**Background**

A systems integrator fits out electronics and small-parts factories. Its customers still push trolleys from the store to the workstations. It wants a factory delivery robot: a flat-decked indoor carrier that finds its own way and has an operator screen. It will order about 200 a year under a framework contract, and its own technicians will service them on site with hand tools.

**Goals**

- Carry 80 kg, usually in one 600 x 400 mm crate up to 220 mm high, lying flat.
- Travel at 1.2 m/s.
- Work 7 hours on one charge.
- Stop by itself for people standing or walking ahead of it, and on touch at either end.
- Show job and status on a screen that a standing person can read and touch.
- Let battery, drive wheels and safety sensor be changed without taking the screen or frame down.

**Constraints**

- At most 780 mm long, 500 mm wide and 1,050 mm high. It must turn on the spot in a 900 mm aisle.
- Loading surface no higher than 360 mm.
- At most 70 kg empty, so that two people and a small lift can get it into a van.
- Dry, smooth indoor floors with ramps of up to 1:12, taken fully loaded, with stops on the slope. Protection IP20.
- The screen's support must bear a 200 N push at its top.
- The charging stations exist. They serve 24 V batteries through two sprung contacts, one above the other, centred 127 and 153 mm above the floor and standing 30 mm out from the station.
- Selling price aim: 12,000 euros per robot at this volume.

**Design reasoning**

**What the crate, the ramp and the aisle ask**

I work the loads with 62.5 kg, the estimated sum of the pieces, although the mass budget is 56.4 kg. Loaded, the robot weighs (62.5 + 80) × 9.81 = 1,398 N.

- Climbing 1:12 takes 1,398 / 12 = 116 N, plus about 28 N of rolling drag (2%): 144 N.
- A stop at 1 m/s² down that ramp takes 143 + 116 − 28 = 231 N.
- The push on the screen is 200 N, 922 mm above the floor.

**Turning in the aisle and keeping grip**

1. *Drive axle in the middle, casters at the corners.* An axle at one end would need only two casters. But with a 165 mm wheel inside a bumper it sits about 97 mm from that end, so the far corners of a 695 mm body swing on a 621 mm radius. That is a 1.2 m circle. With the axle central the rounded corners sweep 779 mm.

2. *The frame stands on four casters and the drive wheels are sprung.* With the casters 492 mm apart, a ramp's foot leaves a central wheel 492 / (4 × 12) = 10.3 mm short of the floor. A rigid axle would lose its grip there. Each wheel therefore rides on an arm that swings 4° each way about a pivot 160 mm behind the axle: 160 × sin 4° = 11 mm.

3. *200 N on each tyre.* The spring gives 2.8 N/mm × 35 mm = 98 N. Its lever is 229 mm against the wheel's 160 mm, so 140 N reaches the floor, and the module adds 60 N of its own. At 300 N each, the two wheels would carry 600 of the empty robot's 613 N and leave its casters next to nothing.

4. *Pivot low and behind the axle.* At 42 mm high it lets braking press the tyres down and driving relieve them when the robot goes forwards; in reverse it is the other way round. At a friction of 0.6 the pair grips with about 280 N braking and 205 N driving, against 231 and 144 N needed.

**A drive wheel that spares its gears**

5. *Motor, reducer and wheel in line.* The 0.64 N m motor gives 0.64 × 20 × 0.9 = 11.5 N m at the wheel and 29 N m at peak. The ramp asks 144 / 2 × 0.0825 = 5.9 N m. The reducer is rated at 40 N m. At 150 rpm the tread runs at 1.3 m/s.

6. *A hollow C45 spindle round the reducer.* Two 70 x 90 x 10 bearings on it carry the hub. The tyre's middle lies between them, so they take the wheel load, not the gears. Torque enters through a keyed hub cap. At peak, 29 N m / 7 mm = 4.1 kN bears on 2 x 15 mm of key, or 138 MPa, so the cap is 7075.

7. *A milled 6061 arm on two bronze bushes.* The tyre runs 40 mm outboard of it, so 260 N at full rise gives 10.4 N m across bushes 18 mm apart. That alone is 580 N on 16 x 12 mm, or 3 MPa.

8. *A 1 N m brake on each motor shaft.* Through the gears it holds 20 N m, or 240 N at the tread, so the tyres slip first.

**Seeing people without losing the deck**

9. *One safety scanner in a slot at the front.* Two at opposite corners would see all round, but a second safety scanner works against the price aim. The slot is 44 mm high and 206 mm deep, which gives about 244° of view. Nothing looks aft, so reverse is held to 0.05 m/s and the safety edges do the stopping. From the 0.06 m/s trip speed the robot needs 3.6 mm, and the edge has 5 mm left after switching. In a turn on the spot the corners keep to the same speeds, and half a turn takes about 25 s. A faster turn would need a field 900 mm across, which the aisle's walls may trip; this one ends at the bumper.

10. *No posts in the slot.* The deck's two 30 x 30 x 2 mm beams reach forward from posts 105 mm ahead of the axle. A 200 N push on the mast puts 62 N m into each, under 60 MPa at the drilled section.

11. *A 5 mm aluminium deck, 325 mm high, lying on the beams.* With all 785 N spread over the middle panel, a 180 mm span gives 18 MPa. Behind the mast 604 mm is free, and the mast's back stays upright for over 250 mm above the deck, so the crate fits.

12. *A welded sheet-steel mast.* Its 116 x 42 x 1.5 mm neck sees 118 N m at the foot, about 16 MPa. From 556 mm up the back is a screwed lid; the open section there sees 73 N m, about 50 MPa. The foot is only 42 mm deep, so each front M6 screw takes 1.7 kN. An 8 mm plate and two gussets pass that into the front cross beam.

**Sheet or moulds at 200 a year**

13. *Covers of 1.5 mm sheet.* Moulded covers would look softer, but tools for, say, 60,000 euros would add 300 euros to each robot in the first year. Sheet serves the price aim.

**Power and cables**

14. A 24 V, 36 Ah pack stands behind the axle and balances the mast. At 100 W, 30 Ah would last only 6.9 h. Two contactors in series feed the drives. Logic has its own converter and stays alive in a stop.

15. Power cables run along the sides, above steel arches that keep them off the tyres. Signal cables drop through a window in the bridge plate. Motor leads arch down with slack for the arm's swing. Screen and antenna cables pass above the slot and up through the mast's foot.

**Bought parts**

Motor kits, reducers, brakes, encoders, bearings, casters, battery, scanner, navigation controller, drives, safety relay, speed monitor, safety edges, display, switches and fasteners.

**Making**

- Tray, covers, mast and brackets: laser-cut, bent or rolled, and welded. Tray holes close to bends are drilled after bending.
- Posts and beams: sawn tube; the beams are drilled in jigs.
- Arms and pivot forks: milled.
- Spindles, hubs and motor housings: turned, with the bearing seat and the reducer's pilot, rim or stator bore cut in one chucking.
- Tyres: natural rubber cured on the finished hub, into two grooves.
- Grips, port box and flap: sintered PA12, as their numbers don't pay for moulds.
- Bumper rails: extruded dovetail, bent soft, then aged and drilled.

**Assembly**

1. Weld and coat the frame, deck frame, covers and mast.
2. Fit spring rods, pivot forks, casters, charging contacts, port plate and bridge to the tray.
3. Put in the electrical plate and wire it from above.
4. Screw on the deck frame, then the mast.
5. Lower the battery in and screw down its bar.
6. Lift each drive module in from below; fit sleeve, pivot bolt and droop stop, then the belly pan.
7. Slide on the front band; lift the scanner in from below.
8. Fit front cover, port box, rear cover and bumpers.
9. Screw down the deck, which is notched round the mast.

**Check against the brief**

- Payload 80 kg: met for the deck by calculation, with 18 MPa where 5052-H32 bears at least 130. The casters share about 1,000 N and are rated for 785 N each.
- Crate: met, with 604 x 414 mm free.
- Speed: met, 1.3 m/s at rated motor speed for 1.2 asked.
- Seven hours: not shown until the draw is measured. 36 Ah × 25.6 V = 922 Wh, less a tenth in reserve, gives 8.3 h at an estimated 100 W. Seven hours allow 118 W, but only 95 W once the pack has faded to 80%; above that, draw or pack must change.
- Stopping for people ahead and on touch: to be tested. At 1.3 m/s the stop takes 1.0 m and the field reaches 1.2 m.
- Screen: 7 inch, leaning back 28°; reading and reach to be tested.
- Service with frame and mast standing: met. The battery lifts out upward; wheels and scanner come out downward.
- Size: met, 695 x 450 x 935 mm of 780 x 500 x 1,050. Turning in a 900 mm aisle: met by calculation, and to be tested. The body sweeps 779 mm, which leaves 60 mm on each side, or 805 mm if drawn 500 mm wide with the same corners. The scanner's field ends at the bumper, clear of the walls, and the safety edges stop the turn.
- Deck height: met, 325 mm of 360.
- Mass: 56 to 63 kg by estimate, to be weighed.
- Ramp: to be tested. Going forwards on the slope, the grip is enough at a friction of 0.6. Backing down it, the tyres brake with only 205 N of the 231 N, so the stop is longer: about 4 mm from 0.06 m/s, within the edge's 5. At the foot they carry only about 140 N each, and a full stop or a start there may slip. A longer, softer spring must keep more force there, or the robot must take ramps more slowly.
- IP20: to be tested.
- 200 N on the mast: met for strength in neck (50 MPa of DC01's 140) and beams (60 of S235's 235), but not shown at the foot. There 1.7 kN, 11 mm outside the mast's wall, bends half the 5 mm plate to about 210 MPa of 235; plate and weld must be worked out, and the plate thickened if they fall short. Missed for standing, as the empty robot tips before that.
- Charging: met in position, with contacts 127 and 153 mm high and 12 mm behind the bumper's tip, where the station's 30 mm reach them. Its voltage, current and polarity are still to be asked.
- Price: not costed, which must be done before release. Sheet covers and the single scanner serve it.

**Weak spots, all still open**

- The scan plane is 228 mm high, so a person lying below it isn't seen, and that need is missed. The low distance sensor is no safety device. Scanner and slot must drop until the plane is about 170 mm high, well inside ISO 3691-4's lying test body, a cylinder 200 mm thick; electrical plate, port box and low sensor must make room.
- Empty, a push of about 65 N on the screen starts to lift the nose, and about 190 N tips the robot; after it has backed up, about 55 and 160 N do. Sideways, about 100 N tips it (all estimates). To stand 200 N from any side it needs anti-tip feet, low ballast and a lower mast: even at 70 kg and 500 mm wide, 687 × 0.25 = 172 N m holds only up to 172 / 200 = 0.86 m, and less once the robot has leaned onto its feet. The height must be worked out with screen reach and crate room.
- Loaded, it should take 5 mm steps with a run but not from rest. If the buyer's customers have sills, it needs bigger casters.
- Long moves backwards are slow; the robot turns round instead. The buyer must say whether the routes allow that.

**Next**

The first of these isn't yet in the model that follows, and release waits for them all.

1. Redraw stance, mast and scanner slot.
2. Redo the mass and ramp sums.
3. Test the power draw and the turn in the aisle.

design.py (build123d, millimetres) builds the pieces and their assembly, and ends with product, the parts list, where each made piece names the folder of its shop programs. Its other words: bodies: what moves as one, the first standing still; joins: how the copies of a body hold; joints: a tree, each at 0 in the pose drawn; holds_by: the pair that keeps a setting, or hand, or load; stops: copies that meet at the end of a range; couples: gears, screws, belts and cables; rolls: how it runs on the floor; springs: their two ends; cables: drawn only; order: each copy with the way it comes from, and how far; show: about six seconds of the product at work; along: threaded on before the wire is fixed; carries: the load of its use; yearly: how many are made in a year; spec: the ratings, loads, sizes and flows of such a product; drives: what moves each axis; tools: tool points with their payload; unit: two parts of one bought reducer or screw; tolerances: datums, sizes and fits that matter, by piece. Part 1 of 4:

FILE: design.py
"""Flat-deck factory delivery robot with a screen mast: two planetary drive wheels on sprung arms, four casters, 80 kg on the deck."""
import math
from functools import cache

from build123d import *


# ---------------------------------------------------------------- Sizes
# The origin lies on the floor under the middle of the drive axle; the mast end is -y, the port side -x.
LENGTH, WIDTH, HEIGHT = 695, 450, 935
SIDES = (-1, 1)
CORNERS = [(sx, sy) for sy in SIDES for sx in SIDES]
UP, DOWN, FORE, AFT = (0, 0, 1), (0, 0, -1), (0, -1, 0), (0, 1, 0)
PITCH = {3: 0.5, 4: 0.7, 5: 0.8, 6: 1, 8: 1.25}
CLEAR = {3: 3.4, 4: 4.5, 5: 5.5, 6: 6.6, 8: 9}
CLINCH_HOLE, STANDOFF_HOLE = {3: 4.2, 4: 5.4, 5: 6.4, 6: 8.7}, {3: 4.2, 4: 7.1}
PANEL_THREAD, PANEL_HOLE = 22, 22.3  # IEC 60947-5-1 cut-out for buttons and sockets
WELD_GAP, FIT_GAP = 0.1, 0.6  # between sheets that are welded, and between sheets that come apart
COVER_HOLE = 5.2  # for M4, with room for the tolerance of bends and rolls

# Covers
BUMPER_PROUD, BUMPER_H, BUMPER_Z, BUMPER_END = 15, 24, 77, 135
HALF_W, HALF_L, CORNER_R, SKIN = WIDTH / 2 - BUMPER_PROUD, LENGTH / 2 - BUMPER_PROUD, 50, 1.5
INNER_W, INNER_L, INNER_R = HALF_W - SKIN, HALF_L - SKIN, CORNER_R - SKIN
CORNER_X, CORNER_Y = HALF_W - CORNER_R, HALF_L - CORNER_R
SKIRT_Z, DECK_Z, DECK_T, DECK_RIM = 64, 325, 5, 3
UNDER_DECK = DECK_Z - DECK_T
SEAM_Y, SEAM_GAP = -72, 1.2
SLOT_Y, SLOT_LOW, SLOT_HIGH = -126, 208, 252
REAR_SCREWS = [(-63, 114), (-63, 256), (96, 117), (102, 258), (132, 121), (218, 123)]  # y, z on each side
FRONT_SCREWS = [(-203, 108), (-232, 146)]
RAIL_SIDE_Y, RAIL_END_X, RAIL_T, RAIL_ROOT, RAIL_CROWN = (155, 238), 100, 4, 12, 15
EDGE_LEAD_X, EDGE_PLUG, EDGE_SOCKET, EDGE_PITCH, EDGE_WALL, EDGE_R = 80, (5, 6), (8, 10, 12), 0.5, 1.5, 10
EDGE_SCREW_SIDE, EDGE_SCREW_END, LOAD_SCREW = (194, 192), (102, 310), (168, 143)
LEDGE_T, LEDGE_W, LEDGE_TAB = 4, 8, 18
HANGER_Y, HANGER = (-250, -160), (48, 16, 16, 3)  # inside, foot, width, thickness
LIGHT_Z, LIGHT_H, LIGHT_SIDE, LIGHT_END, LENS_T, DIFFUSER_T, DIFFUSER_LAP = 304, 11, 68, 26, 3, 2, 3.5
BUTTON_X, BUTTON_Z, LEGEND, LEGEND_Z = (-105, 0, 105), 291, (30, 14, 0.8), 314
EYE_X, EYE_Z, EYE = 10.5, 150, (10, 4)
STOP_Y, STOP_Z, CUP_D, CUP_DEPTH, CUP_WALL = 196, 226, 56, 16, 2
GRIP_Y, GRIP_Z, GRIP_PLATE, GRIP_POCKET, GRIP_SCREW, GRIP_WALL = 187, 279, (126, 34, 3), (88, 20, 18), 55, 2
GRIP_WINDOW = (GRIP_POCKET[0] + 2 * GRIP_WALL + 0.8, GRIP_POCKET[1] + 2 * GRIP_WALL + 0.8, 8)
GRIP_FRAME, GRIP_FRAME_SHIFT, GRIP_FRAME_T = (154, 52), (12, 5), 3
SPEAKER_Y, GRILLE_Z, GRILLE_HOLE, GRILLE_STEP, GRILLE_RINGS = 20, 210, 3, 7.5, 5
SPEAKER_Z = GRILLE_Z + 6  # clear of the wheel arch
PORT_Y, PORT_Z, PORT_W, PORT_H, PORT_DEPTH, PORT_WALL = -140, 150, 72, 80, 29.5, 2.5
PORT_PLAY, PORT_TONGUE, PORT_BARB, PORT_FOOT, PORT_STUD = 0.3, (14, 21, 1.5), 1, (13, 34), (46.5, 11)
FLAP_IN, FLAP_UP, FLAP_T, FLAP_TILT, FLAP_PIN, FLAP_OPEN = 7, 31, 3, 10, 3, 135
CONTACT_Z, CONTACT_STEP, CONTACT, CONTACT_SCREW, CONTACT_PROUD = 140, 26, (60, 16, 12), 18, 3
BLOCK, BLOCK_BOSS, BLOCK_SCREW, TERMINAL_SLEEVE, LUG_T = (104, 64, 10), (70, 52, 5.5), (43, 23), (4.3, 8, 6), 0.8

# Mast
MAST_Y, NECK_W, NECK_D, HEAD_W, HEAD_D, HEAD_R, HEAD_TILT, HEAD_Y = -317, 116, 42, 234, 55, 18, 28, -203
FLARE_Z, FLARE_R, FLARE_ANGLE, FRONT_R, BACK_R = 500, 400, 20, 150, 400
FOOT, FOOT_R, FOOT_SCREW, MAST_CABLE_D = (160, NECK_D, 5), 12, (69, 12), 24
FOOT_Y, MAST_Z = MAST_Y + NECK_D / 2, DECK_Z + FOOT[2]
LID_Z, LID_TABS, LID_TAB, LID_BAR, LID_BAR_SCREW = 556, (-32, -112), (16, 16, 3), (100, 30, 3), (38, 8)
BEZEL, PICTURE, DISPLAY_CASE, DISPLAY_DROP, DISPLAY_SCREW = (182, 115, 2), (154, 86), (168, 102, 24), 95, (55, 30)
CLAMP_W, CLAMP_SPAN, CLAMP_T, GASKET_T, GASKET_GAP = 16, 108, 2, 1.5, 1.1
CLAMP_BACK = DISPLAY_CASE[2] + CLAMP_T
HEAD = Plane((0, HEAD_Y, HEIGHT), x_dir=(1, 0, 0), z_dir=(0, -math.cos(math.radians(HEAD_TILT)), math.sin(math.radians(HEAD_TILT))))

# Wheels
WHEEL_D, WHEEL_W, TRACK, RIM_D = 165, 45, 350, 135
AXLE_Z = WHEEL_D / 2
CASTER_X, CASTER_Y, CASTER_H, CASTER_D, CASTER_TRAIL, CASTER_PLATE, CASTER_HOLE = 148, 246, 66, 50, 22, (62, 62, 4), 24

# Frame
TRAY_T, TRAY_Z = 3, CASTER_H
TRAY_TOP = TRAY_Z + TRAY_T
FLANGE_END, FLANGE_SIDE, FLANGE_Z, TOWER_Y, TOWER_Z = 135, 250, 92, (-88, 114), 268
BAY = [(92, 46), (HALF_W, 88)]  # half-widths of the opening through which the drive modules go in from below
SPINE, PAN_Z, PAN_T, PAN_SCREW = 5, 29, 2, (50, 63)  # the spine is the strip of floor that stays between the motors
TUBE, TUBE_WALL, TUBE_R, PLATE_T = 30, 2, 4, 8
POST_X, POST_Y = 135, (-105, 105, 300)
BEAM_Z = UNDER_DECK - TUBE / 2
POST_TOP = UNDER_DECK - TUBE - PLATE_T
BEAM_ENDS, CROSS_BEAM_Y, LUG, MAST_PLATE_W = (-272, 315), (-255, -105, 105, 285), (32, 28), 168
ANGLE, ANGLE_T, CROSS_RAIL_Y = 25, 3, 117
BRIDGE_Z, BRIDGE_T, BRIDGE_SCREW, BRIDGE_WINDOW = 230, 3, (95, 102), (14, 24, 150)
BRIDGE_TOP, WING = BRIDGE_Z + BRIDGE_T, (180, 88)
GUSSET_X, GUSSET_T, GUSSET_H = 50, 6, 8
ARCH_X, ARCH_Y, ARCH_Z, ARCH_SHOULDER, ARCH_T = (151, 202), 88.5, 180, 49, 1

# Suspension. The frame stands on all four casters. Each drive wheel rides on an arm that a spring presses down with 200 N at the floor, its own 60 N included,
# wherever the load lies: two thirds of the empty robot's weight in all. The arms' swing gives 11 mm of rise or droop between the casters; a 1:12 ramp asks for 10.
PIVOT_Y, PIVOT_Z, SWING = 160, 42, 4
CARRIER_T, CARRIER_R, CARRIER_BOSS_R, CARRIER_FILLET, CARRIER_TIP, NOSE_Y, NOSE_Z = 26, 51, 14, 6.5, 2, -84, 82
SPRING_Y, SPRING_D, SPRING_WIRE, SPRING_COILS, SPRING_FREE, SPRING_L = -69, 22, 2.2, 11, 91, 56  # 2.8 N/mm: 98 N as fitted, 53 to 143 N over the swing
SPRING_POCKET, SPRING_SEAT = (SPRING_D + 0.5, 3), (24, 4, 16.5, 14)  # flange and spigot, each across and high
SPRING_Z = NOSE_Z - SPRING_POCKET[1]
ROD_D, ROD_L, ROD_Z, ROD_HOLE, THIN_NUT = 8, 140, 32, 17, 4
BUFFER_D, BUFFER_T, DROOP_Z, DROOP_T, DROOP_STOP = 20, 8, 52, 5, (24, 6)  # across flats, thickness
FORK_L, FORK_CHEEK, FORK_BASE, FORK_PLAY, FORK_LEAD_IN, FORK_SCREW, DOWEL = 44, 12, 6, 0.3, 1, (21, 15), (5, 12)
PIVOT_BOLT, PIVOT_HOLE, PIVOT_PLAY, PIVOT_WASHER, SLEEVE_PROUD = 10, 10.2, 0.05, (10.5, 20, 2), 0.5
BUSH, BUSH_FLANGE = (16, 20, 12), (24, 2)  # ISO 2795
FORK_GAP = CARRIER_T + 2 * BUSH_FLANGE[1] + FORK_PLAY
FORK_W, SLEEVE_L = FORK_GAP + 2 * FORK_CHEEK, FORK_GAP + FORK_CHEEK + SLEEVE_PROUD

# Drive module. Each _AT is a distance from the robot's middle plane, along the axle.
MOTOR_NM, MOTOR_RPM, RATIO, EFFICIENCY, OVERLOAD = 0.64, 3000, 20, 0.9, 2.5
SLIP, TIGHT, RING_TIGHT, RING_SLIP, END_FLOAT = 0.03, 0.02, 0.05, 0.02, 1.5
MAIN_BEARING, MOTOR_BEARING, SEAL, SEAL_SUNK = (70, 90, 10), (12, 28, 8), (12, 24, 6), 1.5
FLANGE_D, FLANGE_PCD, SPINDLE_FLANGE, SPINDLE_D, SPINDLE_NOSE = 100, 88, 10, 74, 8
CARRIER_AT = POST_X - CARRIER_T / 2
SPINDLE_AT = CARRIER_AT - SPINDLE_FLANGE
TYRE_AT = (TRACK - WHEEL_W) / 2
HUB_AT, HUB_W, HUB_LIP, SPACER_W, SPACER_BORE, CAP_T, CAP_PILOT, CAP_BOSS, CAP_PCD = 151, 42, 3, 8.5, 84, 4.5, 1.8, (30, 21), 112
BEARING_AT = (HUB_AT + HUB_LIP, HUB_AT + HUB_LIP + MAIN_BEARING[2] + SPACER_W)
CIRCLIP_AT, CIRCLIP, GROOVE_W = BEARING_AT[1] + MAIN_BEARING[2], (67, 77, 2.5), 2.65  # DIN 471: groove, outside, thickness
CAP_AT, CAP_D = HUB_AT + HUB_W, 127
TYRE_KEYS, TYRE_KEY = (12, 32), (4, 1.5)  # grooves in the rim
REDUCER_AT, REDUCER_D, REDUCER_L, REDUCER_PILOT, REDUCER_PCD, OUTPUT_D, OUTPUT_L, KEY, SPINDLE_WALL = 113, 60, 53, 40, 52, 14, 28, (5, 20), 6
REDUCER_FACE = REDUCER_AT + REDUCER_L
KEY_AT = REDUCER_FACE + 17
MOTOR_D, MOTOR_L, MOTOR_FLANGE, MOTOR_PILOT, MOTOR_PILOT_D, MOTOR_PCD = 74, 57, 8, 4, 50, 67
MOTOR_AT = SPINDLE_AT - MOTOR_L
STATOR, STATOR_AT, ROTOR = (32, 60, 30), MOTOR_AT + 11, (15, 31, 26)
SHIELD_T, SHIELD_PILOT, SHIELD_BOSS = 10, 2, 1.5
SHIELD_AT = MOTOR_AT - SHIELD_T
MOTOR_BEARING_AT = (MOTOR_AT + SHIELD_PILOT - MOTOR_BEARING[2], STATOR_AT + STATOR[2] + 4)
BRAKE_D, BRAKE_L, BRAKE_PCD, ENCODER_D, ENCODER_L, ENCODER_PCD = 52, 20, 42, 34, 9, 27
BRAKE_AT = SHIELD_AT - SHIELD_BOSS - BRAKE_L
ENCODER_AT = BRAKE_AT - ENCODER_L
COWL_D, COWL_BORE, COWL_L, COWL_FLANGE, COWL_END = 59, 55, 37.5, 4, 2.5
SHAFT_AT, SHAFT_TO, SHAFT_END_D, SHAFT_FLAT, SHAFT_COLLAR = 16, 130, 8, 3, (16.5, 11)
SUN_SCREW, BRAKE_HUB, BRAKE_HUB_SCREW, CODE_HUB, CODE_SCREW = 9, (14, 8, 23.5), 10.5, 12, 6.5  # set screws, from the foot of their units
LEAD_AT, LEAD_D = (STATOR_AT - 5, BRAKE_AT + 9, ENCODER_AT + 4), (5.5, 3.5, 3.5)  # motor, brake and encoder leads
LEAD_SLOT, PHASE_SLOT, COWL_SLOT, PHASE_GROMMET_T, LEAD_GROMMET_T = 12, STATOR_AT - MOTOR_AT, 32, 6, 3

# Electrics
BATTERY, BATTERY_Y, BATTERY_TRAY_H, STRAP_W, STRAP_T = (196, 130, 216), 195, 25, 30, 3
PAD_X, PAD_T, PAD_SQUEEZE = 80, 8, 1.5
BATTERY_Z = TRAY_TOP + SKIN
STRAP_ROD_X, STRAP_ROD_L, STRAP_L, STRAP_TOP = BATTERY[0] / 2 + 10, 241, 232, BATTERY_Z + BATTERY[2] + PAD_T - PAD_SQUEEZE
SCANNER_Y, SCAN_Z, SCANNER, SCANNER_HEAD, SCANNER_SCREW = -258, 228, (62, 62, 50), (56, 42), 22
SCANNER_Z, LEVEL_T, LEVEL_STUDS = SCAN_Z - 74, 5, [(-45, 18), (45, 18), (0, -42)]
STAND, STAND_Z, STAND_FOOT, STAND_SCREW = (124, 82), 135, 26, (76, 26)
STAND_Y, STAND_BASE, STAND_HATCH = SCANNER_Y - 12, TRAY_Z - TRAY_T, (132, 93)
SENSOR, SENSOR_SCREW = (34, 20, 12), 23
ANTENNA_DROP = 22  # below the top of the mast, on its lid
PANEL_Z, PANEL_T, PANEL_Y, PANEL_HALF, PANEL_POSTS = TRAY_TOP + 10, 2, (-222, -128, -72), (138, 114), [(sx * 76, y) for y in (-213, -88) for sx in SIDES]
PANEL_TOP, ROW_Y = PANEL_Z + PANEL_T, -173
# Units on feet: length, width and height of the case, and the distance of each of its two screws from the middle.
DRIVE, CONTACTOR, CONVERTER, FUSE, RELAY, COVER_PLUG = (88, 56, 32, 49), (40, 40, 52, 26), (60, 48, 30, 35), (60, 28, 24, 36), (30, 30, 34, 21), (28, 18, 14, 20)
DRIVE_SPOTS, CONTACTOR_SPOTS, CONVERTER_SPOT = [(-57, -103), (57, -103)], [(-104, ROW_Y), (-52, ROW_Y)], (110, ROW_Y)
CLIP_REACH, TIE_REACH, MAST_CLIP_Z, FOOT_T = 16, 6, (400, 500), 2
RUN_X, PLUS_RUN, MINUS_RUN, DOCK_RUN, STOP_RUN = POST_X + TUBE / 2 + CLIP_REACH, 202, 185, 191, 256  # where cables run along the posts and the rear cover
FUSE_SPOT, CHARGE_FUSE_SPOT, LOGIC_FUSE_SPOT, COVER_PLUG_SPOT, RELAY_SPOT = (-RUN_X, 44), (-RUN_X, -30), (-RUN_X, -66), (RUN_X, 50), (-70, 292)
HOLDER_D, HOLDER_L, RELEASE_D, RELEASE_BACK = 12, 35, 16, 20  # threads of the small fuse holders and of the brake release
EAR_T = 2.5
DIN_X, DIN_L, DIN_SCREW, SAFETY_X, SAFETY, TERMINAL_X, TERMINAL = 17, 96, 40, -6, (22.5, 80, 96), 46, (32, 56, 42)
PRECHARGE_X, PRECHARGE, MONITOR_X, MONITOR = -25, (12, 60, 45), 17, (22.5, 80, 74)
CONTROLLER, CONTROLLER_X, CONTROLLER_SCREW = (100, 128, 36), -60, (38, 71)
BOARD, BOARD_X, BOARD_SCREW, BOARD_Z = (80, 150, 1.6), 72, (35, 70), BRIDGE_Z + 12
SPEAKER_D, SPEAKER_SCREW, EARTH_Y = 66, 29, 295
BOARD_HOLES = [(side * BOARD_SCREW[0], row * BOARD_SCREW[1]) for row in (-1, 0, 1) for side in SIDES]
BOARD_PLUGS = {"supply": (-28, -50), "right brake": (-28, -28), "left brake": (-28, -12), "safety": (-28, 12), "controller": (-28, 42),
               "buttons": (-8, -62), "front lights": (18, -62), "charge relay": (-8, 62), "rear lights": (18, 62), "release": (14, -20)}


# ---------------------------------------------------------------- Features
def four(x, y):
    return [(sx * x, sy * y) for sx, sy in CORNERS]


def ring(pcd, count, start=0):
    return [(pcd / 2 * math.cos(a), pcd / 2 * math.sin(a)) for a in (math.radians(start + 360 * k / count) for k in range(count))]


def lifted(spots, z, dx=0, dy=0):
    return [(x + dx, y + dy, z) for x, y in spots]


def facing(point, normal):
    return Plane(point, z_dir=normal).location


def tapped(size, points, along, depth, blind=False):
    return [{"at": p, "along": along, "tap": size, "depth": depth, "blind": blind} for p in points]


def drilled(d, points, along, depth):
    return [{"at": p, "along": along, "d": d, "depth": depth} for p in points]


def countersunk(size, points, along, depth):
    """For ISO 10642 heads."""
    return [{"at": p, "along": along, "d": CLEAR[size], "depth": depth, "countersink": 2.24 * size} for p in points]


def drill(holes):
    """Sinks these holes into the part that is being built. Under a blind thread the tap drill runs three pitches on."""
    base = (Align.CENTER, Align.CENTER, Align.MIN)
    for h in holes:
        r, lead = h.get("tap", h.get("d")) / 2, 1
        with Locations(facing(Vector(h["at"]) - Vector(h["along"]) * lead, h["along"])):
            Cylinder(r, h["depth"] + lead * (1 if h.get("blind") else 2), align=base, mode=Mode.SUBTRACT)
            if h.get("blind"):
                Cylinder(r - PITCH[h["tap"]] / 2, lead + h["depth"] + 3 * PITCH[h["tap"]], align=base, mode=Mode.SUBTRACT)
            if "countersink" in h:
                Cone(h["countersink"] / 2 + lead, r, h["countersink"] / 2 + lead - r, align=base, mode=Mode.SUBTRACT)


def chamfered(corners):
    """A turned section as (radius, z) points, from corners (diameter, z) or (diameter, z, chamfer)."""
    points = [Vector(c[0] / 2, c[1]) for c in corners]
    out = []
    for k, c in enumerate(corners):
        ways = [points[k - 1], points[(k + 1) % len(points)]] if len(c) > 2 else []
        out += [points[k] + (w - points[k]).normalized() * c[2] for w in ways] or [points[k]]
    return [(p.X, p.Y) for p in out]


def section(corners):
    with BuildSketch(Plane.XZ) as s:
        with BuildLine():
            Polyline(chamfered(corners), close=True)
        make_face()
    return s.sketch


def sleeve(bore, outside, length, edge=0.3):
    return [(bore, 0, edge), (outside, 0, edge), (outside, length, edge), (bore, length, edge)]


def bent_strip(plane, middle, thickness, radius):
    """The section of a sheet whose middle runs through these corners, with this inside radius."""
    with BuildSketch(plane) as s:
        with BuildLine():
            FilletPolyline(middle, radius=radius + thickness / 2)
            offset(amount=thickness / 2, side=Side.BOTH, kind=Kind.ARC)
        make_face()
        for end, near in ((middle[0], middle[1]), (middle[-1], middle[-2])):
            with Locations(Location(end, math.degrees(math.atan2(end[1] - near[1], end[0] - near[0])))):
                Rectangle(thickness, thickness * 1.2, align=(Align.MIN, Align.CENTER), mode=Mode.SUBTRACT)
    return s.sketch


def block(size, at=(0, 0, 0), mode=Mode.ADD):
    """A box that stands on this point."""
    with Locations(at):
        Box(*size[:3], align=(Align.CENTER, Align.CENTER, Align.MIN), mode=mode)


def barrel(d, z0, z1, at=(0, 0), mode=Mode.ADD):
    with Locations((*at, (z0 + z1) / 2)):
        Cylinder(d / 2, abs(z1 - z0), mode=mode)


# ---------------------------------------------------------------- Covers and deck
def side_plane(side, y=0, z=0, x=HALF_W):
    """A side wall seen from outside: its y is up, its z points outward."""
    return Plane((side * x, y, z), x_dir=(0, side, 0), z_dir=(side, 0, 0))


def end_plane(end, x=0, z=0, y=HALF_L):
    return Plane((x, end * y, z), x_dir=(-end, 0, 0), z_dir=(0, end, 0))


def corner_place(sx, sy, z):
    """Turns a piece that is drawn for the rear +x corner, about the corner's centre, into any corner."""
    return Pos(sx * CORNER_X, sy * CORNER_Y, z) * Rot(180 * (sy < 0), 180 * (sx < 0), 0)


def side_screws(spots, x=HALF_W):
    return [((side * x, y, z), (side, 0, 0)) for side in SIDES for y, z in spots]


def rail_screws(end, out=0):
    sides = side_screws([(end * y, BUMPER_Z) for y in RAIL_SIDE_Y], HALF_W + out)
    return sides + [((side * RAIL_END_X, end * (HALF_L + out), BUMPER_Z), (0, end, 0)) for side in SIDES]


def edge_lead(end, out=0, z=BUMPER_Z):
    """The hole by which a safety edge's plug reaches its socket."""
    return drilled(EDGE_PLUG[0] + 1, [(end * EDGE_LEAD_X, end * (HALF_L + out), z)], (0, -end, 0), RAIL_T)


def inward(kind, size, screws, depth):
    return [h for point, normal in screws for h in kind(size, [point], tuple(-v for v in normal), depth)]


def wall_plan(y0, y1, inner=INNER_R, outer=CORNER_R):
    with BuildSketch() as s:
        RectangleRounded(2 * (CORNER_X + outer), 2 * (CORNER_Y + outer), outer)
        if inner:
            RectangleRounded(2 * (CORNER_X + inner), 2 * (CORNER_Y + inner), inner, mode=Mode.SUBTRACT)
        with Locations((0, (y0 + y1) / 2)):
            Rectangle(2 * WIDTH, y1 - y0, mode=Mode.INTERSECT)
    return s.sketch


def corner_band(inner, outer, side, end):
    with BuildSketch() as s:
        with BuildLine():
            FilletPolyline((outer, -side), (outer, outer), (-end, outer), radius=outer)
            FilletPolyline((inner, -side), (inner, inner), (-end, inner), radius=inner)
            Line((inner, -side), (outer, -side))
            Line((-end, inner), (-end, outer))
        make_face()
    return s.sketch


@cache
def light_strip(inner, outer, grow, round_ends=True):
    """A strip round the corner, larger all round than the lens by grow."""
    side, end, height = LIGHT_SIDE + grow, LIGHT_END + grow, LIGHT_H + 2 * grow
    with BuildPart() as p:
        extrude(corner_band(inner, outer, side, end), height / 2, both=True)
        if round_ends:
            fillet(p.edges().filter_by(Axis.X).group_by(Axis.Y)[0] + p.edges().filter_by(Axis.Y).group_by(Axis.X)[0], height / 2 - 0.5)
    return p.part


def light_windows(end):
    return [corner_place(side, end, LIGHT_Z) * light_strip(INNER_R - 1, CORNER_R + 1, 0.5) for side in SIDES]


def make_front_cover():
    """Draws off forward once the port box is pulled out."""
    with BuildPart() as p:
        extrude(Pos(0, 0, SKIRT_Z) * wall_plan(-LENGTH, SEAM_Y - SEAM_GAP / 2), SLOT_HIGH - FIT_GAP - SKIRT_Z, dir=UP)
        block((WIDTH, LENGTH, SLOT_HIGH - SLOT_LOW), (0, SLOT_Y - LENGTH / 2, SLOT_LOW), Mode.SUBTRACT)  # scanner slot
        with BuildSketch(end_plane(-1)):
            with Locations([(side * EYE_X, EYE_Z) for side in SIDES]):
                SlotOverall(*EYE)
        with BuildSketch(side_plane(-1, PORT_Y, PORT_Z)):
            RectangleRounded(PORT_W + 2, PORT_H + 2, 3)
        extrude(amount=-SKIN, mode=Mode.SUBTRACT)
        drill(inward(drilled, COVER_HOLE, side_screws(FRONT_SCREWS) + rail_screws(-1), SKIN) + edge_lead(-1))
    return p.part


def make_sensor_plate():
    """Welded into the front cover: it carries the low sensor, and its finger props the slot's floor."""
    height = SENSOR[1] + 8
    with BuildPart() as p:
        with BuildSketch() as s:
            Rectangle(2 * SENSOR_SCREW + 18, height)
            Rectangle(24, SLOT_LOW - SKIN - EYE_Z, align=(Align.CENTER, Align.MIN))
            fillet(s.vertices(), 4)
            with GridLocations(2 * EYE_X, 0, 2, 1):
                Circle(6, mode=Mode.SUBTRACT)
            with GridLocations(2 * SENSOR_SCREW, 0, 2, 1):
                Circle(1.5, mode=Mode.SUBTRACT)
        extrude(amount=TRAY_T)
    return p.part


def make_front_band():
    """Runs above the scanner slot, and is welded to its ceiling. With scanner and four screws out it draws off forward, slot and all, and lays the electrical plate open from above."""
    # A short seam behind the slot parts it from the front cover, as the two are rolled apart
    with BuildPart() as p:
        extrude(Pos(0, 0, SLOT_HIGH) * wall_plan(-LENGTH, SEAM_Y - SEAM_GAP / 2), DECK_Z - SLOT_HIGH, dir=UP)
        add(light_windows(-1), mode=Mode.SUBTRACT)
        with BuildSketch(end_plane(-1)):
            with Locations([(x, BUTTON_Z) for x in BUTTON_X]):
                Circle(PANEL_HOLE / 2)
        extrude(amount=-SKIN, mode=Mode.SUBTRACT)
    return p.part


def boss_plan(grow):
    """The part of the contact block that looks through tray and cover."""
    with BuildSketch() as s:
        RectangleRounded(BLOCK_BOSS[0] + 2 * grow, BLOCK_BOSS[1] + 2 * grow, 8 + grow)
    return s.sketch


def make_rear_cover():
    """Draws off aft with its stop buttons and lights, whose two plugs lie under the deck."""
    with BuildPart() as p:
        extrude(Pos(0, 0, SKIRT_Z) * wall_plan(SEAM_Y + SEAM_GAP / 2, LENGTH), DECK_Z - SKIRT_Z, dir=UP)
        add(light_windows(1), mode=Mode.SUBTRACT)
        with BuildSketch(*[side_plane(side, STOP_Y, STOP_Z) for side in SIDES]):
            Circle(CUP_D / 2)
        with BuildSketch(*[side_plane(side, GRIP_Y, GRIP_Z) for side in SIDES]):
            RectangleRounded(*GRIP_WINDOW)
            with GridLocations(2 * GRIP_SCREW, 0, 2, 1):
                Circle(CLEAR[3] / 2)
        with BuildSketch(side_plane(-1, SPEAKER_Y, GRILLE_Z)):
            Circle(GRILLE_HOLE / 2)
            for k in range(1, GRILLE_RINGS + 1):
                with PolarLocations(k * GRILLE_STEP, 6 * k):
                    Circle(GRILLE_HOLE / 2)
        with BuildSketch(end_plane(1, 0, CONTACT_Z)):
            add(boss_plan(FIT_GAP))
        extrude(amount=-SKIN, mode=Mode.SUBTRACT)
        drill(inward(drilled, COVER_HOLE, side_screws(REAR_SCREWS) + rail_screws(1), SKIN) + edge_lead(1))
    return p.part


def make_slot_floor():
    """The floor of the scanner slot, turned up at the back as its wall; it slides in on the tray's flanges, which reach past the band's centre of mass."""
    floor, wall = SLOT_LOW - SKIN / 2, SLOT_Y + SKIN / 2
    with BuildPart() as p:
        extrude(bent_strip(Plane.YZ, [(-HALF_L, floor), (wall, floor), (wall, SLOT_HIGH - WELD_GAP)], SKIN, SKIN), HALF_W, both=True)
        extrude(wall_plan(-LENGTH, 0, 0, INNER_R - FIT_GAP), DECK_Z, dir=UP, mode=Mode.INTERSECT)
        drill(drilled(SCANNER_HEAD[0] + 6, [(0, SCANNER_Y, SLOT_LOW)], DOWN, SKIN))
    return p.part


def make_slot_ceiling():
    with BuildPart() as p:
        extrude(wall_plan(-LENGTH, SLOT_Y + SKIN, 0, INNER_R - WELD_GAP), SKIN, dir=UP)
    return p.part


HANGER_SPOTS, HANGER_H = [(side * POST_X, y) for side in SIDES for y in HANGER_Y], BEAM_Z - TUBE / 2 - SLOT_HIGH - SKIN
HANGER_HOLES = tapped(5, [(0, 0, HANGER_H)], DOWN, HANGER[3])


def make_band_hanger():
    """Four are welded onto the slot's ceiling, and screwed up to the long beams."""
    inside, foot, width, t = HANGER
    with BuildPart() as p:
        extrude(hat(inside / 2, HANGER_H - t, foot, t), width / 2, both=True)
        drill(HANGER_HOLES)
    return p.part


LEDGE_SPOTS = [(x - CORNER_X, y - CORNER_Y) for x, y in (EDGE_SCREW_SIDE, EDGE_SCREW_END)]
LEDGE_HOLES = tapped(4, lifted(LEDGE_SPOTS, LEDGE_T / 2), DOWN, LEDGE_T)


def make_ledge():
    """Welded into each corner of the covers; the deck's edge lies on it."""
    (x0, y0), (x1, y1), edge, half = *LEDGE_SPOTS, INNER_R - WELD_GAP, LEDGE_TAB / 2
    with BuildPart() as p:
        with BuildSketch() as s:
            add(corner_band(edge - LEDGE_W, edge, half - y0, half - x1))
            with Locations((x0 - half, y0)):
                Rectangle(edge - x0 + half, LEDGE_TAB, align=(Align.MIN, Align.CENTER))
            with Locations((x1, y1 - half)):
                Rectangle(LEDGE_TAB, edge - y1 + half, align=(Align.CENTER, Align.MIN))
        extrude(amount=LEDGE_T / 2, both=True)
        drill(LEDGE_HOLES)
    return p.part


EDGE_SCREWS, FOOT_SCREWS = four(*EDGE_SCREW_SIDE) + four(*EDGE_SCREW_END), [(x, y + FOOT_Y) for x, y in four(*FOOT_SCREW)]
DECK_HOLES = countersunk(4, lifted(EDGE_SCREWS, DECK_T), DOWN, DECK_T) + countersunk(6, lifted(four(*LOAD_SCREW), DECK_T), DOWN, DECK_T)


def pad_plan(grow):
    """From the deck's front edge to the back of the mast's foot."""
    with BuildSketch() as s:
        with Locations((0, DECK_RIM - HALF_L - grow)):
            Rectangle(FOOT[0] + 2 * grow, FOOT_Y + FOOT[1] / 2 + HALF_L - DECK_RIM + 2 * grow, align=(Align.CENTER, Align.MIN))
        fillet(s.vertices().group_by(Axis.Y)[-1], FOOT_R + grow)
    return s.sketch


def make_deck():
    with BuildPart() as p:
        with BuildSketch():
            RectangleRounded(2 * (HALF_W - DECK_RIM), 2 * (HALF_L - DECK_RIM), CORNER_R - DECK_RIM)
            add(pad_plan(FIT_GAP), mode=Mode.SUBTRACT)  # notched round the mast's foot, so that it comes off alone
        extrude(amount=DECK_T)
        drill(DECK_HOLES)
    return p.part


def make_mast_pad():
    """Fills the deck's notch under the mast."""
    with BuildPart() as p:
        with BuildSketch():
            add(pad_plan(0))
            with Locations(FOOT_SCREWS):
                Circle(CLEAR[6] / 2, mode=Mode.SUBTRACT)
            with Locations((0, FOOT_Y)):
                Circle(MAST_CABLE_D / 2 + 1, mode=Mode.SUBTRACT)
        extrude(amount=DECK_T)
    return p.part


def make_lens():
    with BuildPart() as p:
        add(light_strip(INNER_R, INNER_R + LENS_T, 0))
    return p.part


def make_diffuser():
    """Bonded behind the lens and its window."""
    with BuildPart() as p:
        add(light_strip(INNER_R - DIFFUSER_T, INNER_R, DIFFUSER_LAP, False))
    return p.part


def make_led_strip():
    with BuildPart() as p:
        add(light_strip(INNER_R - DIFFUSER_T - 2.5, INNER_R - DIFFUSER_T, -0.5, False))
    return p.part


def make_legend_plate():
    with BuildPart() as p:
        with BuildSketch():
            RectangleRounded(*LEGEND[:2], 1)
        extrude(amount=LEGEND[2])
    return p.part


CUP = [(PANEL_HOLE, -CUP_DEPTH - CUP_WALL, 0.3), (CUP_D + 2 * CUP_WALL, -CUP_DEPTH - CUP_WALL, 1), (CUP_D + 2 * CUP_WALL, 0), (CUP_D, 0), (CUP_D, -CUP_DEPTH, 1), (PANEL_HOLE, -CUP_DEPTH, 0.3)]


def make_stop_cup():
    """Sinks the stop button into the side, so that it stays inside the bumpers."""
    with BuildPart() as p:
        revolve(section(CUP), Axis.Z)
    return p.part


def make_grip():
    (w, h, depth), wall = GRIP_POCKET, GRIP_WALL
    with BuildPart() as p:
        with BuildSketch():
            SlotOverall(*GRIP_PLATE[:2])
        extrude(amount=GRIP_PLATE[2])
        fillet(p.edges().group_by(Axis.Z)[-1], 1.5)
        with BuildSketch():
            RectangleRounded(w + 2 * wall, h + 2 * wall, 8)
        extrude(amount=-depth - wall)
        with BuildSketch(Plane.XY.offset(-depth)):
            RectangleRounded(w, h, 8 - wall)
        extrude(amount=2 * depth, mode=Mode.SUBTRACT)
        drill(drilled(CLEAR[3], [(side * GRIP_SCREW, 0, GRIP_PLATE[2]) for side in SIDES], DOWN, GRIP_PLATE[2]))
    return p.part


GRIP_FRAME_HOLES = tapped(3, [(side * GRIP_SCREW, 0, GRIP_FRAME_T) for side in SIDES], DOWN, GRIP_FRAME_T)


def make_grip_frame():
    """Welded behind each grip: it takes the screws, and carries a hand's force past the narrow web under the light."""
    notch = (CORNER_Y - LIGHT_SIDE - DIFFUSER_LAP - 5 - GRIP_Y, LIGHT_Z - LIGHT_H / 2 - DIFFUSER_LAP - 0.5 - GRIP_Z)
    with BuildPart() as p:
        with BuildSketch() as s:
            with Locations(GRIP_FRAME_SHIFT):
                Rectangle(*GRIP_FRAME)
            with Locations(notch):
                Rectangle(*GRIP_FRAME, align=(Align.MIN, Align.MIN), mode=Mode.SUBTRACT)  # clears the diffuser
            fillet(s.vertices(), 2)
            RectangleRounded(*GRIP_WINDOW, mode=Mode.SUBTRACT)
        extrude(amount=GRIP_FRAME_T)
        drill(GRIP_FRAME_HOLES)
    return p.part


PORT_SPOTS = {"isolator": (9, 13), "charge": (-18, -23), "service": (18, -23), "release": (-22, 10)}  # 5 mm or more is free round the sockets' nuts
FLAP_HINGE = (0, FLAP_UP, -FLAP_IN)


def make_port_plate():
    """Carries isolator, brake release, charge socket and service port on the tray's flange."""
    inside, depth = PORT_W / 2 + 2, PORT_DEPTH - SKIN - TRAY_T
    with BuildPart() as p:
        extrude(hat(inside, depth, PORT_FOOT[0], SKIN), PORT_FOOT[1] / 2, both=True)
        with BuildSketch(Plane.XY.offset(depth)):
            RectangleRounded(2 * (inside - SKIN - 1), PORT_H, 3)
        extrude(amount=SKIN)
        for name, (u, v) in PORT_SPOTS.items():
            drill(drilled(RELEASE_D + 0.2 if name == "release" else PANEL_HOLE, [(u, -v, depth)], UP, SKIN))
        drill(drilled(4, lifted(four(*PORT_STUD), 0), UP, SKIN))
    return p.part


def make_port_box():
    """Lines the port. It goes in from outside, up to the port plate; two tongues snap behind the tray's flange, and are pulled inward to let it out."""
    (width, length, thick), catch = PORT_TONGUE, -SKIN - TRAY_T - PORT_PLAY
    with BuildPart() as p:
        with BuildSketch():
            RectangleRounded(PORT_W, PORT_H, 2)
            Rectangle(PORT_W - 2 * PORT_WALL, PORT_H - 2 * PORT_WALL, mode=Mode.SUBTRACT)
        extrude(amount=-PORT_DEPTH)
        with BuildSketch(Plane.XY.offset(-SKIN)):  # a band that fills the flange's window
            RectangleRounded(PORT_W + 2 * PORT_PLAY, PORT_H + 2 * PORT_PLAY, 2 + PORT_PLAY)
            Rectangle(PORT_W - PORT_WALL, PORT_H - PORT_WALL, mode=Mode.SUBTRACT)
        extrude(amount=-TRAY_T)
        block((PORT_W + 2, width + 2, length), (0, 0, catch + 2 - length), Mode.SUBTRACT)
        with BuildSketch(Plane.XZ):
            x, root = PORT_W / 2, catch + 2 - length
            Polygon((x - thick, root), (x, root), (x, catch - 4), (x + PORT_BARB, catch - 0.5), (x + PORT_BARB, catch), (x, catch), (x, catch + 1), (x - thick, catch + 1), align=None)
            mirror(about=Plane.YZ)
        extrude(amount=width / 2, both=True)
        drill(drilled(FLAP_PIN + 0.1, [(-PORT_W / 2, FLAP_UP, -FLAP_IN)], (1, 0, 0), PORT_W))
    return p.part


def make_port_flap():
    """Hangs from two pins, at the origin, and leans on the sill of the port box."""
    width, length, knuckle = PORT_W - 2 * PORT_WALL - 1.2, 72, 8
    sill = Vector(PORT_WALL - PORT_H / 2 - FLAP_UP, FLAP_IN)
    down = Vector(-1, 0).rotate(Axis.Z, -FLAP_TILT)
    out = Vector(down.Y, -down.X)
    top = sill - down * sill.dot(down)
    with BuildPart() as p:
        with BuildSketch(Plane.YZ):
            Polygon(top, top + out * FLAP_T, top + down * length + out * FLAP_T, top + down * length, align=None)
            Circle(knuckle / 2)
        extrude(amount=width / 2, both=True)
        with BuildSketch(*[Plane.YZ.offset(side * (width / 2 - 1)) for side in SIDES]):  # cheeks
            Polygon(top + down * 5 + out, sill - down * 2 + out, (sill.X + 4, 0), align=None)
        extrude(amount=1, both=True)
        drill(drilled(FLAP_PIN + 0.4, [(-width / 2, 0, 0)], (1, 0, 0), width))
    return p.part


def bumper_path(out):
    x, y = HALF_W + out, HALF_L + out
    with BuildLine() as line:
        FilletPolyline((x, BUMPER_END), (x, y), (-x, y), (-x, BUMPER_END), radius=CORNER_R + out)
    return line.wire()


RAIL_SECTION = [(0, -RAIL_ROOT / 2), (RAIL_T - 1, -RAIL_CROWN / 2), (RAIL_T, -RAIL_CROWN / 2), (RAIL_T, RAIL_CROWN / 2), (RAIL_T - 1, RAIL_CROWN / 2), (0, RAIL_ROOT / 2)]
RAIL_HOLES = inward(countersunk, 4, [((x, y, 0), normal) for (x, y, _), normal in rail_screws(1, RAIL_T)], RAIL_T) + edge_lead(1, RAIL_T, 0)
BUMPER_START = Plane((HALF_W, BUMPER_END, 0), x_dir=(1, 0, 0), z_dir=FORE)


def make_bumper_rail():
    """A dovetail profile that the safety edge clips over."""
    with BuildPart() as p:
        with BuildSketch(BUMPER_START):
            Polygon(RAIL_SECTION, align=None)
        sweep(path=bumper_path(0))
        drill(RAIL_HOLES)
    return p.part


def make_safety_edge():
    """Its chamber is 8 mm deep: the contact strip closes after 3, and 5 are left to stop in."""
    with BuildSketch() as chamber:
        with Locations((EDGE_WALL, 0)):
            Rectangle(BUMPER_PROUD - 2 * EDGE_WALL, BUMPER_H - 2 * EDGE_WALL, align=(Align.MIN, Align.CENTER))
        fillet(chamber.vertices().group_by(Axis.X)[-1], EDGE_R - EDGE_WALL)
        split(bisect_by=Plane.YZ.offset(RAIL_T + EDGE_WALL))
    with BuildPart() as p:
        with BuildSketch(BUMPER_START) as s:
            Rectangle(BUMPER_PROUD, BUMPER_H, align=(Align.MIN, Align.CENTER))
            fillet(s.vertices().group_by(Axis.X)[-1], EDGE_R)
            Polygon([(u * 1.05, v * 1.02) for u, v in RAIL_SECTION], align=None, mode=Mode.SUBTRACT)
            add(chamber.sketch, mode=Mode.SUBTRACT)
        sweep(path=bumper_path(0))
        with BuildSketch(end_plane(1, EDGE_LEAD_X, 0, HALF_L + RAIL_T + 1)):  # its moulded plug
            Circle(EDGE_PLUG[0] / 2)
        extrude(amount=-1 - RAIL_T - SKIN - TRAY_T - EDGE_PLUG[1])
    return p.part


def make_edge_socket():
    d, collar, length = EDGE_SOCKET
    return turned([(EDGE_PLUG[0] + 0.1, -TRAY_T, 0.4), (d, -TRAY_T, 0.3), (d, 0), (collar, 0), (collar, length, 1), (0, length), (0, EDGE_PLUG[1] + 1), (EDGE_PLUG[0] + 0.1, EDGE_PLUG[1] + 1)])


CONTACT_ROWS = [side * CONTACT_STEP / 2 for side in SIDES]
CONTACT_SPOTS = [(side * CONTACT_SCREW, y) for y in CONTACT_ROWS for side in SIDES]


CONTACT_FACE = TRAY_T + SKIN + CONTACT_PROUD  # 12 mm behind the safety edge's tip, so that the edge is pressed flat first
CONTACT_BACK = CONTACT_FACE - CONTACT[2]
CONTACT_TAP = tapped(4, [(0, 0, 0)], UP, 7, blind=True)


def make_contact_block():
    """Is held inside the tray's rear flange, and stays there when the cover is drawn off."""
    with BuildPart() as p:
        with BuildSketch():
            RectangleRounded(*BLOCK[:2], 8)
        extrude(amount=-BLOCK[2])
        extrude(boss_plan(0), BLOCK_BOSS[2])
        with BuildSketch(Plane.XY.offset(CONTACT_BACK)):
            with Locations([(0, y) for y in CONTACT_ROWS]):
                RectangleRounded(CONTACT[0] + 0.3, CONTACT[1] + 0.3, 4.15)
        extrude(amount=CONTACT[2], mode=Mode.SUBTRACT)
        drill(drilled(CLEAR[4], lifted(four(*BLOCK_SCREW), 0), DOWN, BLOCK[2]) + drilled(CLEAR[5], lifted(CONTACT_SPOTS, 0), DOWN, BLOCK[2]))
        drill(drilled(TERMINAL_SLEEVE[1] + 0.5, [(0, y, 0) for y in CONTACT_ROWS], DOWN, BLOCK[2]))
    return p.part


def make_charging_contact():
    """Its cable's lug is screwed to its back over a brass sleeve, with no plastic in the joint."""
    with BuildPart() as p:
        with BuildSketch():
            RectangleRounded(*CONTACT[:2], 4)
        extrude(amount=CONTACT[2])
        chamfer(p.edges().group_by(Axis.Z)[-1], 1)
        drill(countersunk(5, [(side * CONTACT_SCREW, 0, CONTACT[2]) for side in SIDES], DOWN, CONTACT[2]) + CONTACT_TAP)
    return p.part


def make_ring_lug():
    """Its crimp barrel points along y."""
    with BuildPart() as p:
        barrel(TERMINAL_SLEEVE[1], 0, LUG_T)
        block((4, 8, LUG_T), (0, 6, 0))
        with BuildSketch(Plane.XZ.offset(-7)):
            with Locations((0, 2.75)):
                Circle(2.75)
        extrude(amount=-8)
        barrel(TERMINAL_SLEEVE[0], 0, LUG_T, mode=Mode.SUBTRACT)
    return p.part


# ---------------------------------------------------------------- Mast
def mast_line(depth, back):
    """Foot, knee and top of a line in the side view that lies this far inside the mast's front or back, and its radius at the knee."""
    y, lean = (MAST_Y + NECK_D - depth, depth - HEAD_D) if back else (MAST_Y + depth, -depth)
    top = HEAD.from_local_coords((0, 10, lean))
    knee = top.Z - (top.Y - y) / math.tan(math.radians(HEAD_TILT))
    return [(y, MAST_Z), (y, knee), (top.Y, top.Z)], BACK_R + depth if back else FRONT_R - depth


def mast_side_view(first, second):
    with BuildSketch(Plane.YZ) as s:
        with BuildLine():
            for points, radius in (first, second):
                FilletPolyline(points, radius=radius)
            Line(first[0][0], second[0][0])
            Line(first[0][-1], second[0][-1])
        make_face()
    return s.sketch


@cache
def mast_envelope(inset):
    """The flared front view, drawn through from front to back, with the head's top and its round corners."""
    a = math.radians(FLARE_ANGLE)
    straight = ((HEAD_W - NECK_W) / 2 - 2 * FLARE_R * (1 - math.cos(a))) / math.sin(a)
    with BuildPart() as p:
        with BuildSketch(Plane.XZ):
            with BuildLine():
                neck = Polyline((0, MAST_Z), (NECK_W / 2 - inset, MAST_Z), (NECK_W / 2 - inset, FLARE_Z))
                hollow = JernArc(neck @ 1, (0, 1), FLARE_R + inset, -FLARE_ANGLE)
                slope = PolarLine(hollow @ 1, straight, 90 - FLARE_ANGLE)
                cheek = JernArc(slope @ 1, slope % 1, FLARE_R - inset, FLARE_ANGLE)
                Polyline(cheek @ 1, (HEAD_W / 2 - inset, 2 * HEIGHT), (0, 2 * HEIGHT))
                mirror(about=Plane.YZ)
            make_face()
        extrude(amount=LENGTH, both=True)
        split(bisect_by=Plane(HEAD.from_local_coords((0, -inset, 0)), z_dir=HEAD.y_dir), keep=Keep.BOTTOM)
        with Locations((0, MAST_Y + 90, 0)):
            Box(WIDTH, 200, 4 * HEIGHT, mode=Mode.INTERSECT)
        top = p.faces().filter_by(Plane(HEAD.origin, z_dir=HEAD.y_dir))[0]
        fillet([e for e in top.edges() if abs(e.center().X) > NECK_W / 2], HEAD_R - inset)
    return p.part


def make_mast_rim():
    """One strip that forms both sides and the top."""
    with BuildPart() as p:
        extrude(mast_side_view(mast_line(0, False), mast_line(0, True)), HEAD_W, both=True)
        add(mast_envelope(0), mode=Mode.INTERSECT)
        add(mast_envelope(SKIN), mode=Mode.SUBTRACT)
    return p.part


def make_mast_front():
    with BuildPart() as p:
        extrude(mast_side_view(mast_line(0, False), mast_line(SKIN, False)), HEAD_W, both=True)
        add(mast_envelope(SKIN + WELD_GAP), mode=Mode.INTERSECT)
        with BuildSketch(HEAD):
            with Locations((0, -DISPLAY_DROP)):
                RectangleRounded(DISPLAY_CASE[0] + 1, DISPLAY_CASE[1] + 1, 1)
        extrude(amount=-SKIN, mode=Mode.SUBTRACT)
    return p.part


def make_mast_back():
    with BuildPart() as p:
        block((HEAD_W, SKIN, LID_Z - MAST_Z), (0, MAST_Y + NECK_D - SKIN / 2, MAST_Z))
        add(mast_envelope(SKIN + WELD_GAP), mode=Mode.INTERSECT)
    return p.part


LID_TAB_X = HEAD_W / 2 - SKIN - LID_TAB[0] / 2
LID_SCREWS = [(tuple(HEAD.from_local_coords((side * LID_TAB_X, y, -HEAD_D))), tuple(-HEAD.z_dir)) for y in LID_TABS for side in SIDES]
LID_SCREWS += [((side * LID_BAR_SCREW[0], MAST_Y + NECK_D, LID_Z + LID_BAR_SCREW[1]), AFT) for side in SIDES]
ANTENNA_AT = tuple(HEAD.from_local_coords((0, -ANTENNA_DROP, -HEAD_D))), tuple(-HEAD.z_dir)


def make_mast_lid():
    with BuildPart() as p:
        extrude(mast_side_view(mast_line(0, True), mast_line(SKIN, True)), HEAD_W, both=True)
        add(mast_envelope(SKIN + FIT_GAP), mode=Mode.INTERSECT)
        split(bisect_by=Plane.XY.offset(LID_Z + 2 * FIT_GAP), keep=Keep.TOP)
        drill(inward(drilled, CLEAR[3], LID_SCREWS, SKIN) + inward(drilled, 8.5, [ANTENNA_AT], SKIN))
    return p.part


LID_TAB_HOLES = tapped(3, [(0, 0, LID_TAB[2])], DOWN, LID_TAB[2])
LID_BAR_HOLES = tapped(3, [(side * LID_BAR_SCREW[0], LID_BAR_SCREW[1], LID_BAR[2]) for side in SIDES], DOWN, LID_BAR[2])


def make_lid_tab():
    with BuildPart() as p:
        block(LID_TAB)
        drill(LID_TAB_HOLES)
    return p.part


def make_lid_bar():
    with BuildPart() as p:
        block(LID_BAR)
        drill(LID_BAR_HOLES)
    return p.part

def make_mast_foot():
    with BuildPart() as p:
        with BuildSketch():
            RectangleRounded(*FOOT[:2], FOOT_R)
            Circle(MAST_CABLE_D / 2, mode=Mode.SUBTRACT)
            with Locations(four(*FOOT_SCREW)):
                Circle(CLEAR[6] / 2, mode=Mode.SUBTRACT)
        extrude(amount=FOOT[2])
    return p.part


DISPLAY_HOLES = tapped(4, lifted(four(*DISPLAY_SCREW), -DISPLAY_CASE[2]), UP, 8, blind=True)


def make_display():
    with BuildPart() as p:
        with BuildSketch():
            RectangleRounded(*BEZEL[:2], 5)
            Rectangle(*PICTURE, mode=Mode.SUBTRACT)
        extrude(amount=BEZEL[2])
        block(DISPLAY_CASE, (0, 0, -DISPLAY_CASE[2]))
        block((24, 12, 10), (0, 6 - DISPLAY_CASE[1] / 2, -DISPLAY_CASE[2] - 10))  # plug
        drill(DISPLAY_HOLES)
    return p.part


def make_display_glass():
    with BuildPart() as p:
        block((*PICTURE, BEZEL[2] - 0.2))
    return p.part


def make_display_gasket():
    with BuildPart() as p:
        with BuildSketch():
            RectangleRounded(BEZEL[0] - 2, BEZEL[1] - 2, 4)
            RectangleRounded(DISPLAY_CASE[0] + 1, DISPLAY_CASE[1] + 1, 1, mode=Mode.SUBTRACT)
        extrude(amount=GASKET_T)
    return p.part


def make_display_clamp():
    """Screwed tight to the display; its legs bear on the inside of the mast's front and squeeze the gasket."""
    x, back, toe = (CLAMP_SPAN + CLAMP_T) / 2, CLAMP_T / 2 - CLAMP_BACK, -SKIN - GASKET_GAP
    with BuildPart() as p:
        extrude(bent_strip(Plane.YZ, [(-x, toe), (-x, back), (x, back), (x, toe)], CLAMP_T, CLAMP_T), CLAMP_W / 2, both=True)
        drill(drilled(CLEAR[4], [(0, side * DISPLAY_SCREW[1], -CLAMP_BACK) for side in SIDES], UP, CLAMP_T))
    return p.part


# ---------------------------------------------------------------- Frame
POST_SPOTS = [(side * POST_X, y) for side in SIDES for y in POST_Y]
CASTER_SPOTS = four(CASTER_X, CASTER_Y)
CASTER_BOLTS = [(x + dx, y + dy) for x, y in CASTER_SPOTS for dx, dy in four(CASTER_HOLE, CASTER_HOLE)]
FORK_BOLTS, FORK_DOWELS = four(*FORK_SCREW), [(side * FORK_SCREW[0], 0) for side in SIDES]
FORK_BOLT_SPOTS, DOWEL_SPOTS = ([(side * POST_X + x, PIVOT_Y + y) for side in SIDES for x, y in spots] for spots in (FORK_BOLTS, FORK_DOWELS))
STRAP_SPOTS = [(side * STRAP_ROD_X, BATTERY_Y) for side in SIDES]
STAND_SPOTS = [(x, y + STAND_Y) for x, y in four(*STAND_SCREW)]
SPEAKER_SCREWS = [(-INNER_W + TRAY_T, SPEAKER_Y + u, SPEAKER_Z + v) for u, v in four(SPEAKER_SCREW, SPEAKER_SCREW)]
SENSOR_SCREWS = [(side * SENSOR_SCREW, -INNER_L + TRAY_T, EYE_Z) for side in SIDES]


def feet(unit, spots, across=False):
    """Where the two screws of each such unit stand; across: its length lies along y."""
    return [(x, y + s * unit[3]) if across else (x + s * unit[3], y) for x, y in spots for s in SIDES]


TRAY_UNIT_SPOTS = feet(RELAY, [RELAY_SPOT])
UNDER_SPOTS = STAND_SPOTS + four(*PAN_SCREW) + [(0, EARTH_Y)]  # M5 from below
COVER_NUTS, RAIL_NUTS = side_screws(FRONT_SCREWS + REAR_SCREWS, INNER_W), rail_screws(-1, -SKIN) + rail_screws(1, -SKIN)
PORT_STUDS = [(-INNER_W, PORT_Y + u, PORT_Z + v) for u, v in four(*PORT_STUD)]
SIDE_STUDS, END_STUDS = [(-INNER_W, y, z) for _, y, z in SPEAKER_SCREWS] + PORT_STUDS, [(x, -INNER_L, z) for x, _, z in SENSOR_SCREWS]
BLOCK_STUDS = [(x, INNER_L, CONTACT_Z + z) for x, z in four(*BLOCK_SCREW)]
# These lie near the bends or take dowels, and are drilled after bending.
TRAY_HOLES = inward(drilled, CLINCH_HOLE[4], RAIL_NUTS, TRAY_T)
TRAY_HOLES += drilled(DOWEL[0] + 0.05, lifted(DOWEL_SPOTS, TRAY_TOP), DOWN, TRAY_T)
TRAY_HOLES += [{**h, "pitch": EDGE_PITCH} for end in SIDES for h in tapped(EDGE_SOCKET[0], [(end * EDGE_LEAD_X, end * INNER_L, BUMPER_Z)], (0, -end, 0), TRAY_T)]


def make_tray():
    """The chassis: its tall side flanges bridge the wheel bay and back the covers."""
    x, y, z, bend = INNER_W - TRAY_T / 2, INNER_L - TRAY_T / 2, TRAY_Z + TRAY_T / 2, 2 * TRAY_T
    rear, shelf = 135, SLOT_LOW - SKIN
    with BuildPart() as p:
        extrude(bent_strip(Plane.XZ, [(-x, FLANGE_Z), (-x, z), (x, z), (x, FLANGE_Z)], TRAY_T, TRAY_T), FLANGE_SIDE, both=True)
        extrude(bent_strip(Plane.YZ, [(-y, FLANGE_Z), (-y, z), (y, z), (y, FLANGE_Z)], TRAY_T, TRAY_T), FLANGE_END, both=True)
        with BuildSketch(Plane.XY.offset(TRAY_Z)):
            RectangleRounded(2 * (INNER_W - bend - 2), 2 * (INNER_L - bend - 2), INNER_R - bend - 2)
        extrude(amount=TRAY_T)
        with BuildSketch(Plane.YZ.offset(-INNER_W), Plane.YZ.offset(INNER_W - TRAY_T)) as s:
            Polygon((-FLANGE_SIDE, FLANGE_Z), (FLANGE_SIDE, FLANGE_Z), (FLANGE_SIDE, rear), (TOWER_Y[1], rear), (TOWER_Y[1], TOWER_Z), (TOWER_Y[0], TOWER_Z),
                    (TOWER_Y[0], shelf), (-FLANGE_SIDE, shelf), align=None)
            fillet(s.vertices().filter_by_position(Axis.Y, FLANGE_Z + 1, TOWER_Z + 1), 6)
        extrude(amount=TRAY_T)
        with BuildSketch(Plane.YZ):
            with Locations((SPEAKER_Y - 5, 142)):  # lightening window
                RectangleRounded(130, 50, 10)
            with Locations((PORT_Y, PORT_Z)):  # for the port box; a hand hole on the left
                RectangleRounded(PORT_W + 2 * PORT_PLAY, PORT_H + 2 * PORT_PLAY, 2 + PORT_PLAY)
        extrude(amount=HALF_W, both=True, mode=Mode.SUBTRACT)
        with BuildSketch(end_plane(1, 0, CONTACT_Z, INNER_L)) as s:  # upstand for the charging contacts
            with Locations((0, FLANGE_Z - CONTACT_Z)):
                Rectangle(BLOCK[0], CONTACT_Z - FLANGE_Z + BLOCK[1] / 2 + 4, align=(Align.CENTER, Align.MIN))
            fillet(s.vertices().group_by(Axis.Y)[-1], 6)
            add(boss_plan(PORT_PLAY), mode=Mode.SUBTRACT)
        extrude(amount=-TRAY_T)
        with BuildSketch(Plane.XY.offset(TRAY_Z)):
            for (inner, _), (outer, half) in zip([(SPINE, 0)] + BAY, BAY):
                with GridLocations(inner + outer, 0, 2, 1):
                    Rectangle(outer - inner, 2 * half)
            with Locations((0, BATTERY_Y)):
                RectangleRounded(BATTERY[0] - 40, BATTERY[1] - 40, 10)
            with Locations((0, STAND_Y - STAND[1] / 2 - 2)):  # the scanner goes in from below
                RectangleRounded(*STAND_HATCH, 3, align=(Align.CENTER, Align.MIN))
            for d, spots in ((CLINCH_HOLE[6], CASTER_BOLTS), (CLINCH_HOLE[5], UNDER_SPOTS + STRAP_SPOTS), (CLINCH_HOLE[4], TRAY_UNIT_SPOTS), (CLEAR[4], PANEL_POSTS), (CLEAR[6], FORK_BOLT_SPOTS)):
                with Locations(spots):
                    Circle(d / 2)
        extrude(amount=AXLE_Z - TRAY_Z, mode=Mode.SUBTRACT)
        drill(drilled(SPEAKER_D, [(-INNER_W, SPEAKER_Y, SPEAKER_Z)], (1, 0, 0), TRAY_T) + drilled(3, SIDE_STUDS, (1, 0, 0), TRAY_T) + drilled(4, BLOCK_STUDS, FORE, TRAY_T))
        drill(inward(drilled, CLINCH_HOLE[4], COVER_NUTS, TRAY_T) + TRAY_HOLES)
    return p.part


def make_belly_pan():
    """Guards the motors from below, and comes off to let them out."""
    y, z, top, brim = BAY[0][1] + 4 + PAN_T / 2, PAN_Z + PAN_T / 2, TRAY_Z - PAN_T / 2, PAN_SCREW[1] + 8
    with BuildPart() as p:
        extrude(bent_strip(Plane.YZ, [(-brim, top), (-y, top), (-y, z), (y, z), (y, top), (brim, top)], PAN_T, PAN_T), BAY[0][0] - 4, both=True)
        drill(drilled(CLEAR[6], lifted(four(*PAN_SCREW), TRAY_Z), DOWN, PAN_T))
    return p.part


def make_wheel_arch():
    """Keeps the cables off the tyre, and its dirt off the electrics."""
    y, z = ARCH_Y + ARCH_T / 2, ARCH_Z + ARCH_T / 2
    half = [(y, TRAY_TOP), (y, z - ARCH_SHOULDER), (y - ARCH_SHOULDER, z)]
    with BuildPart() as p:
        extrude(bent_strip(Plane.YZ, half + [(-u, v) for u, v in half[::-1]], ARCH_T, ARCH_T), (ARCH_X[1] - ARCH_X[0]) / 2, both=True)
    return p.part


def tube_section():
    with BuildSketch() as s:
        RectangleRounded(TUBE, TUBE, TUBE_R)
        RectangleRounded(TUBE - 2 * TUBE_WALL, TUBE - 2 * TUBE_WALL, TUBE_R - TUBE_WALL, mode=Mode.SUBTRACT)
    return s.sketch
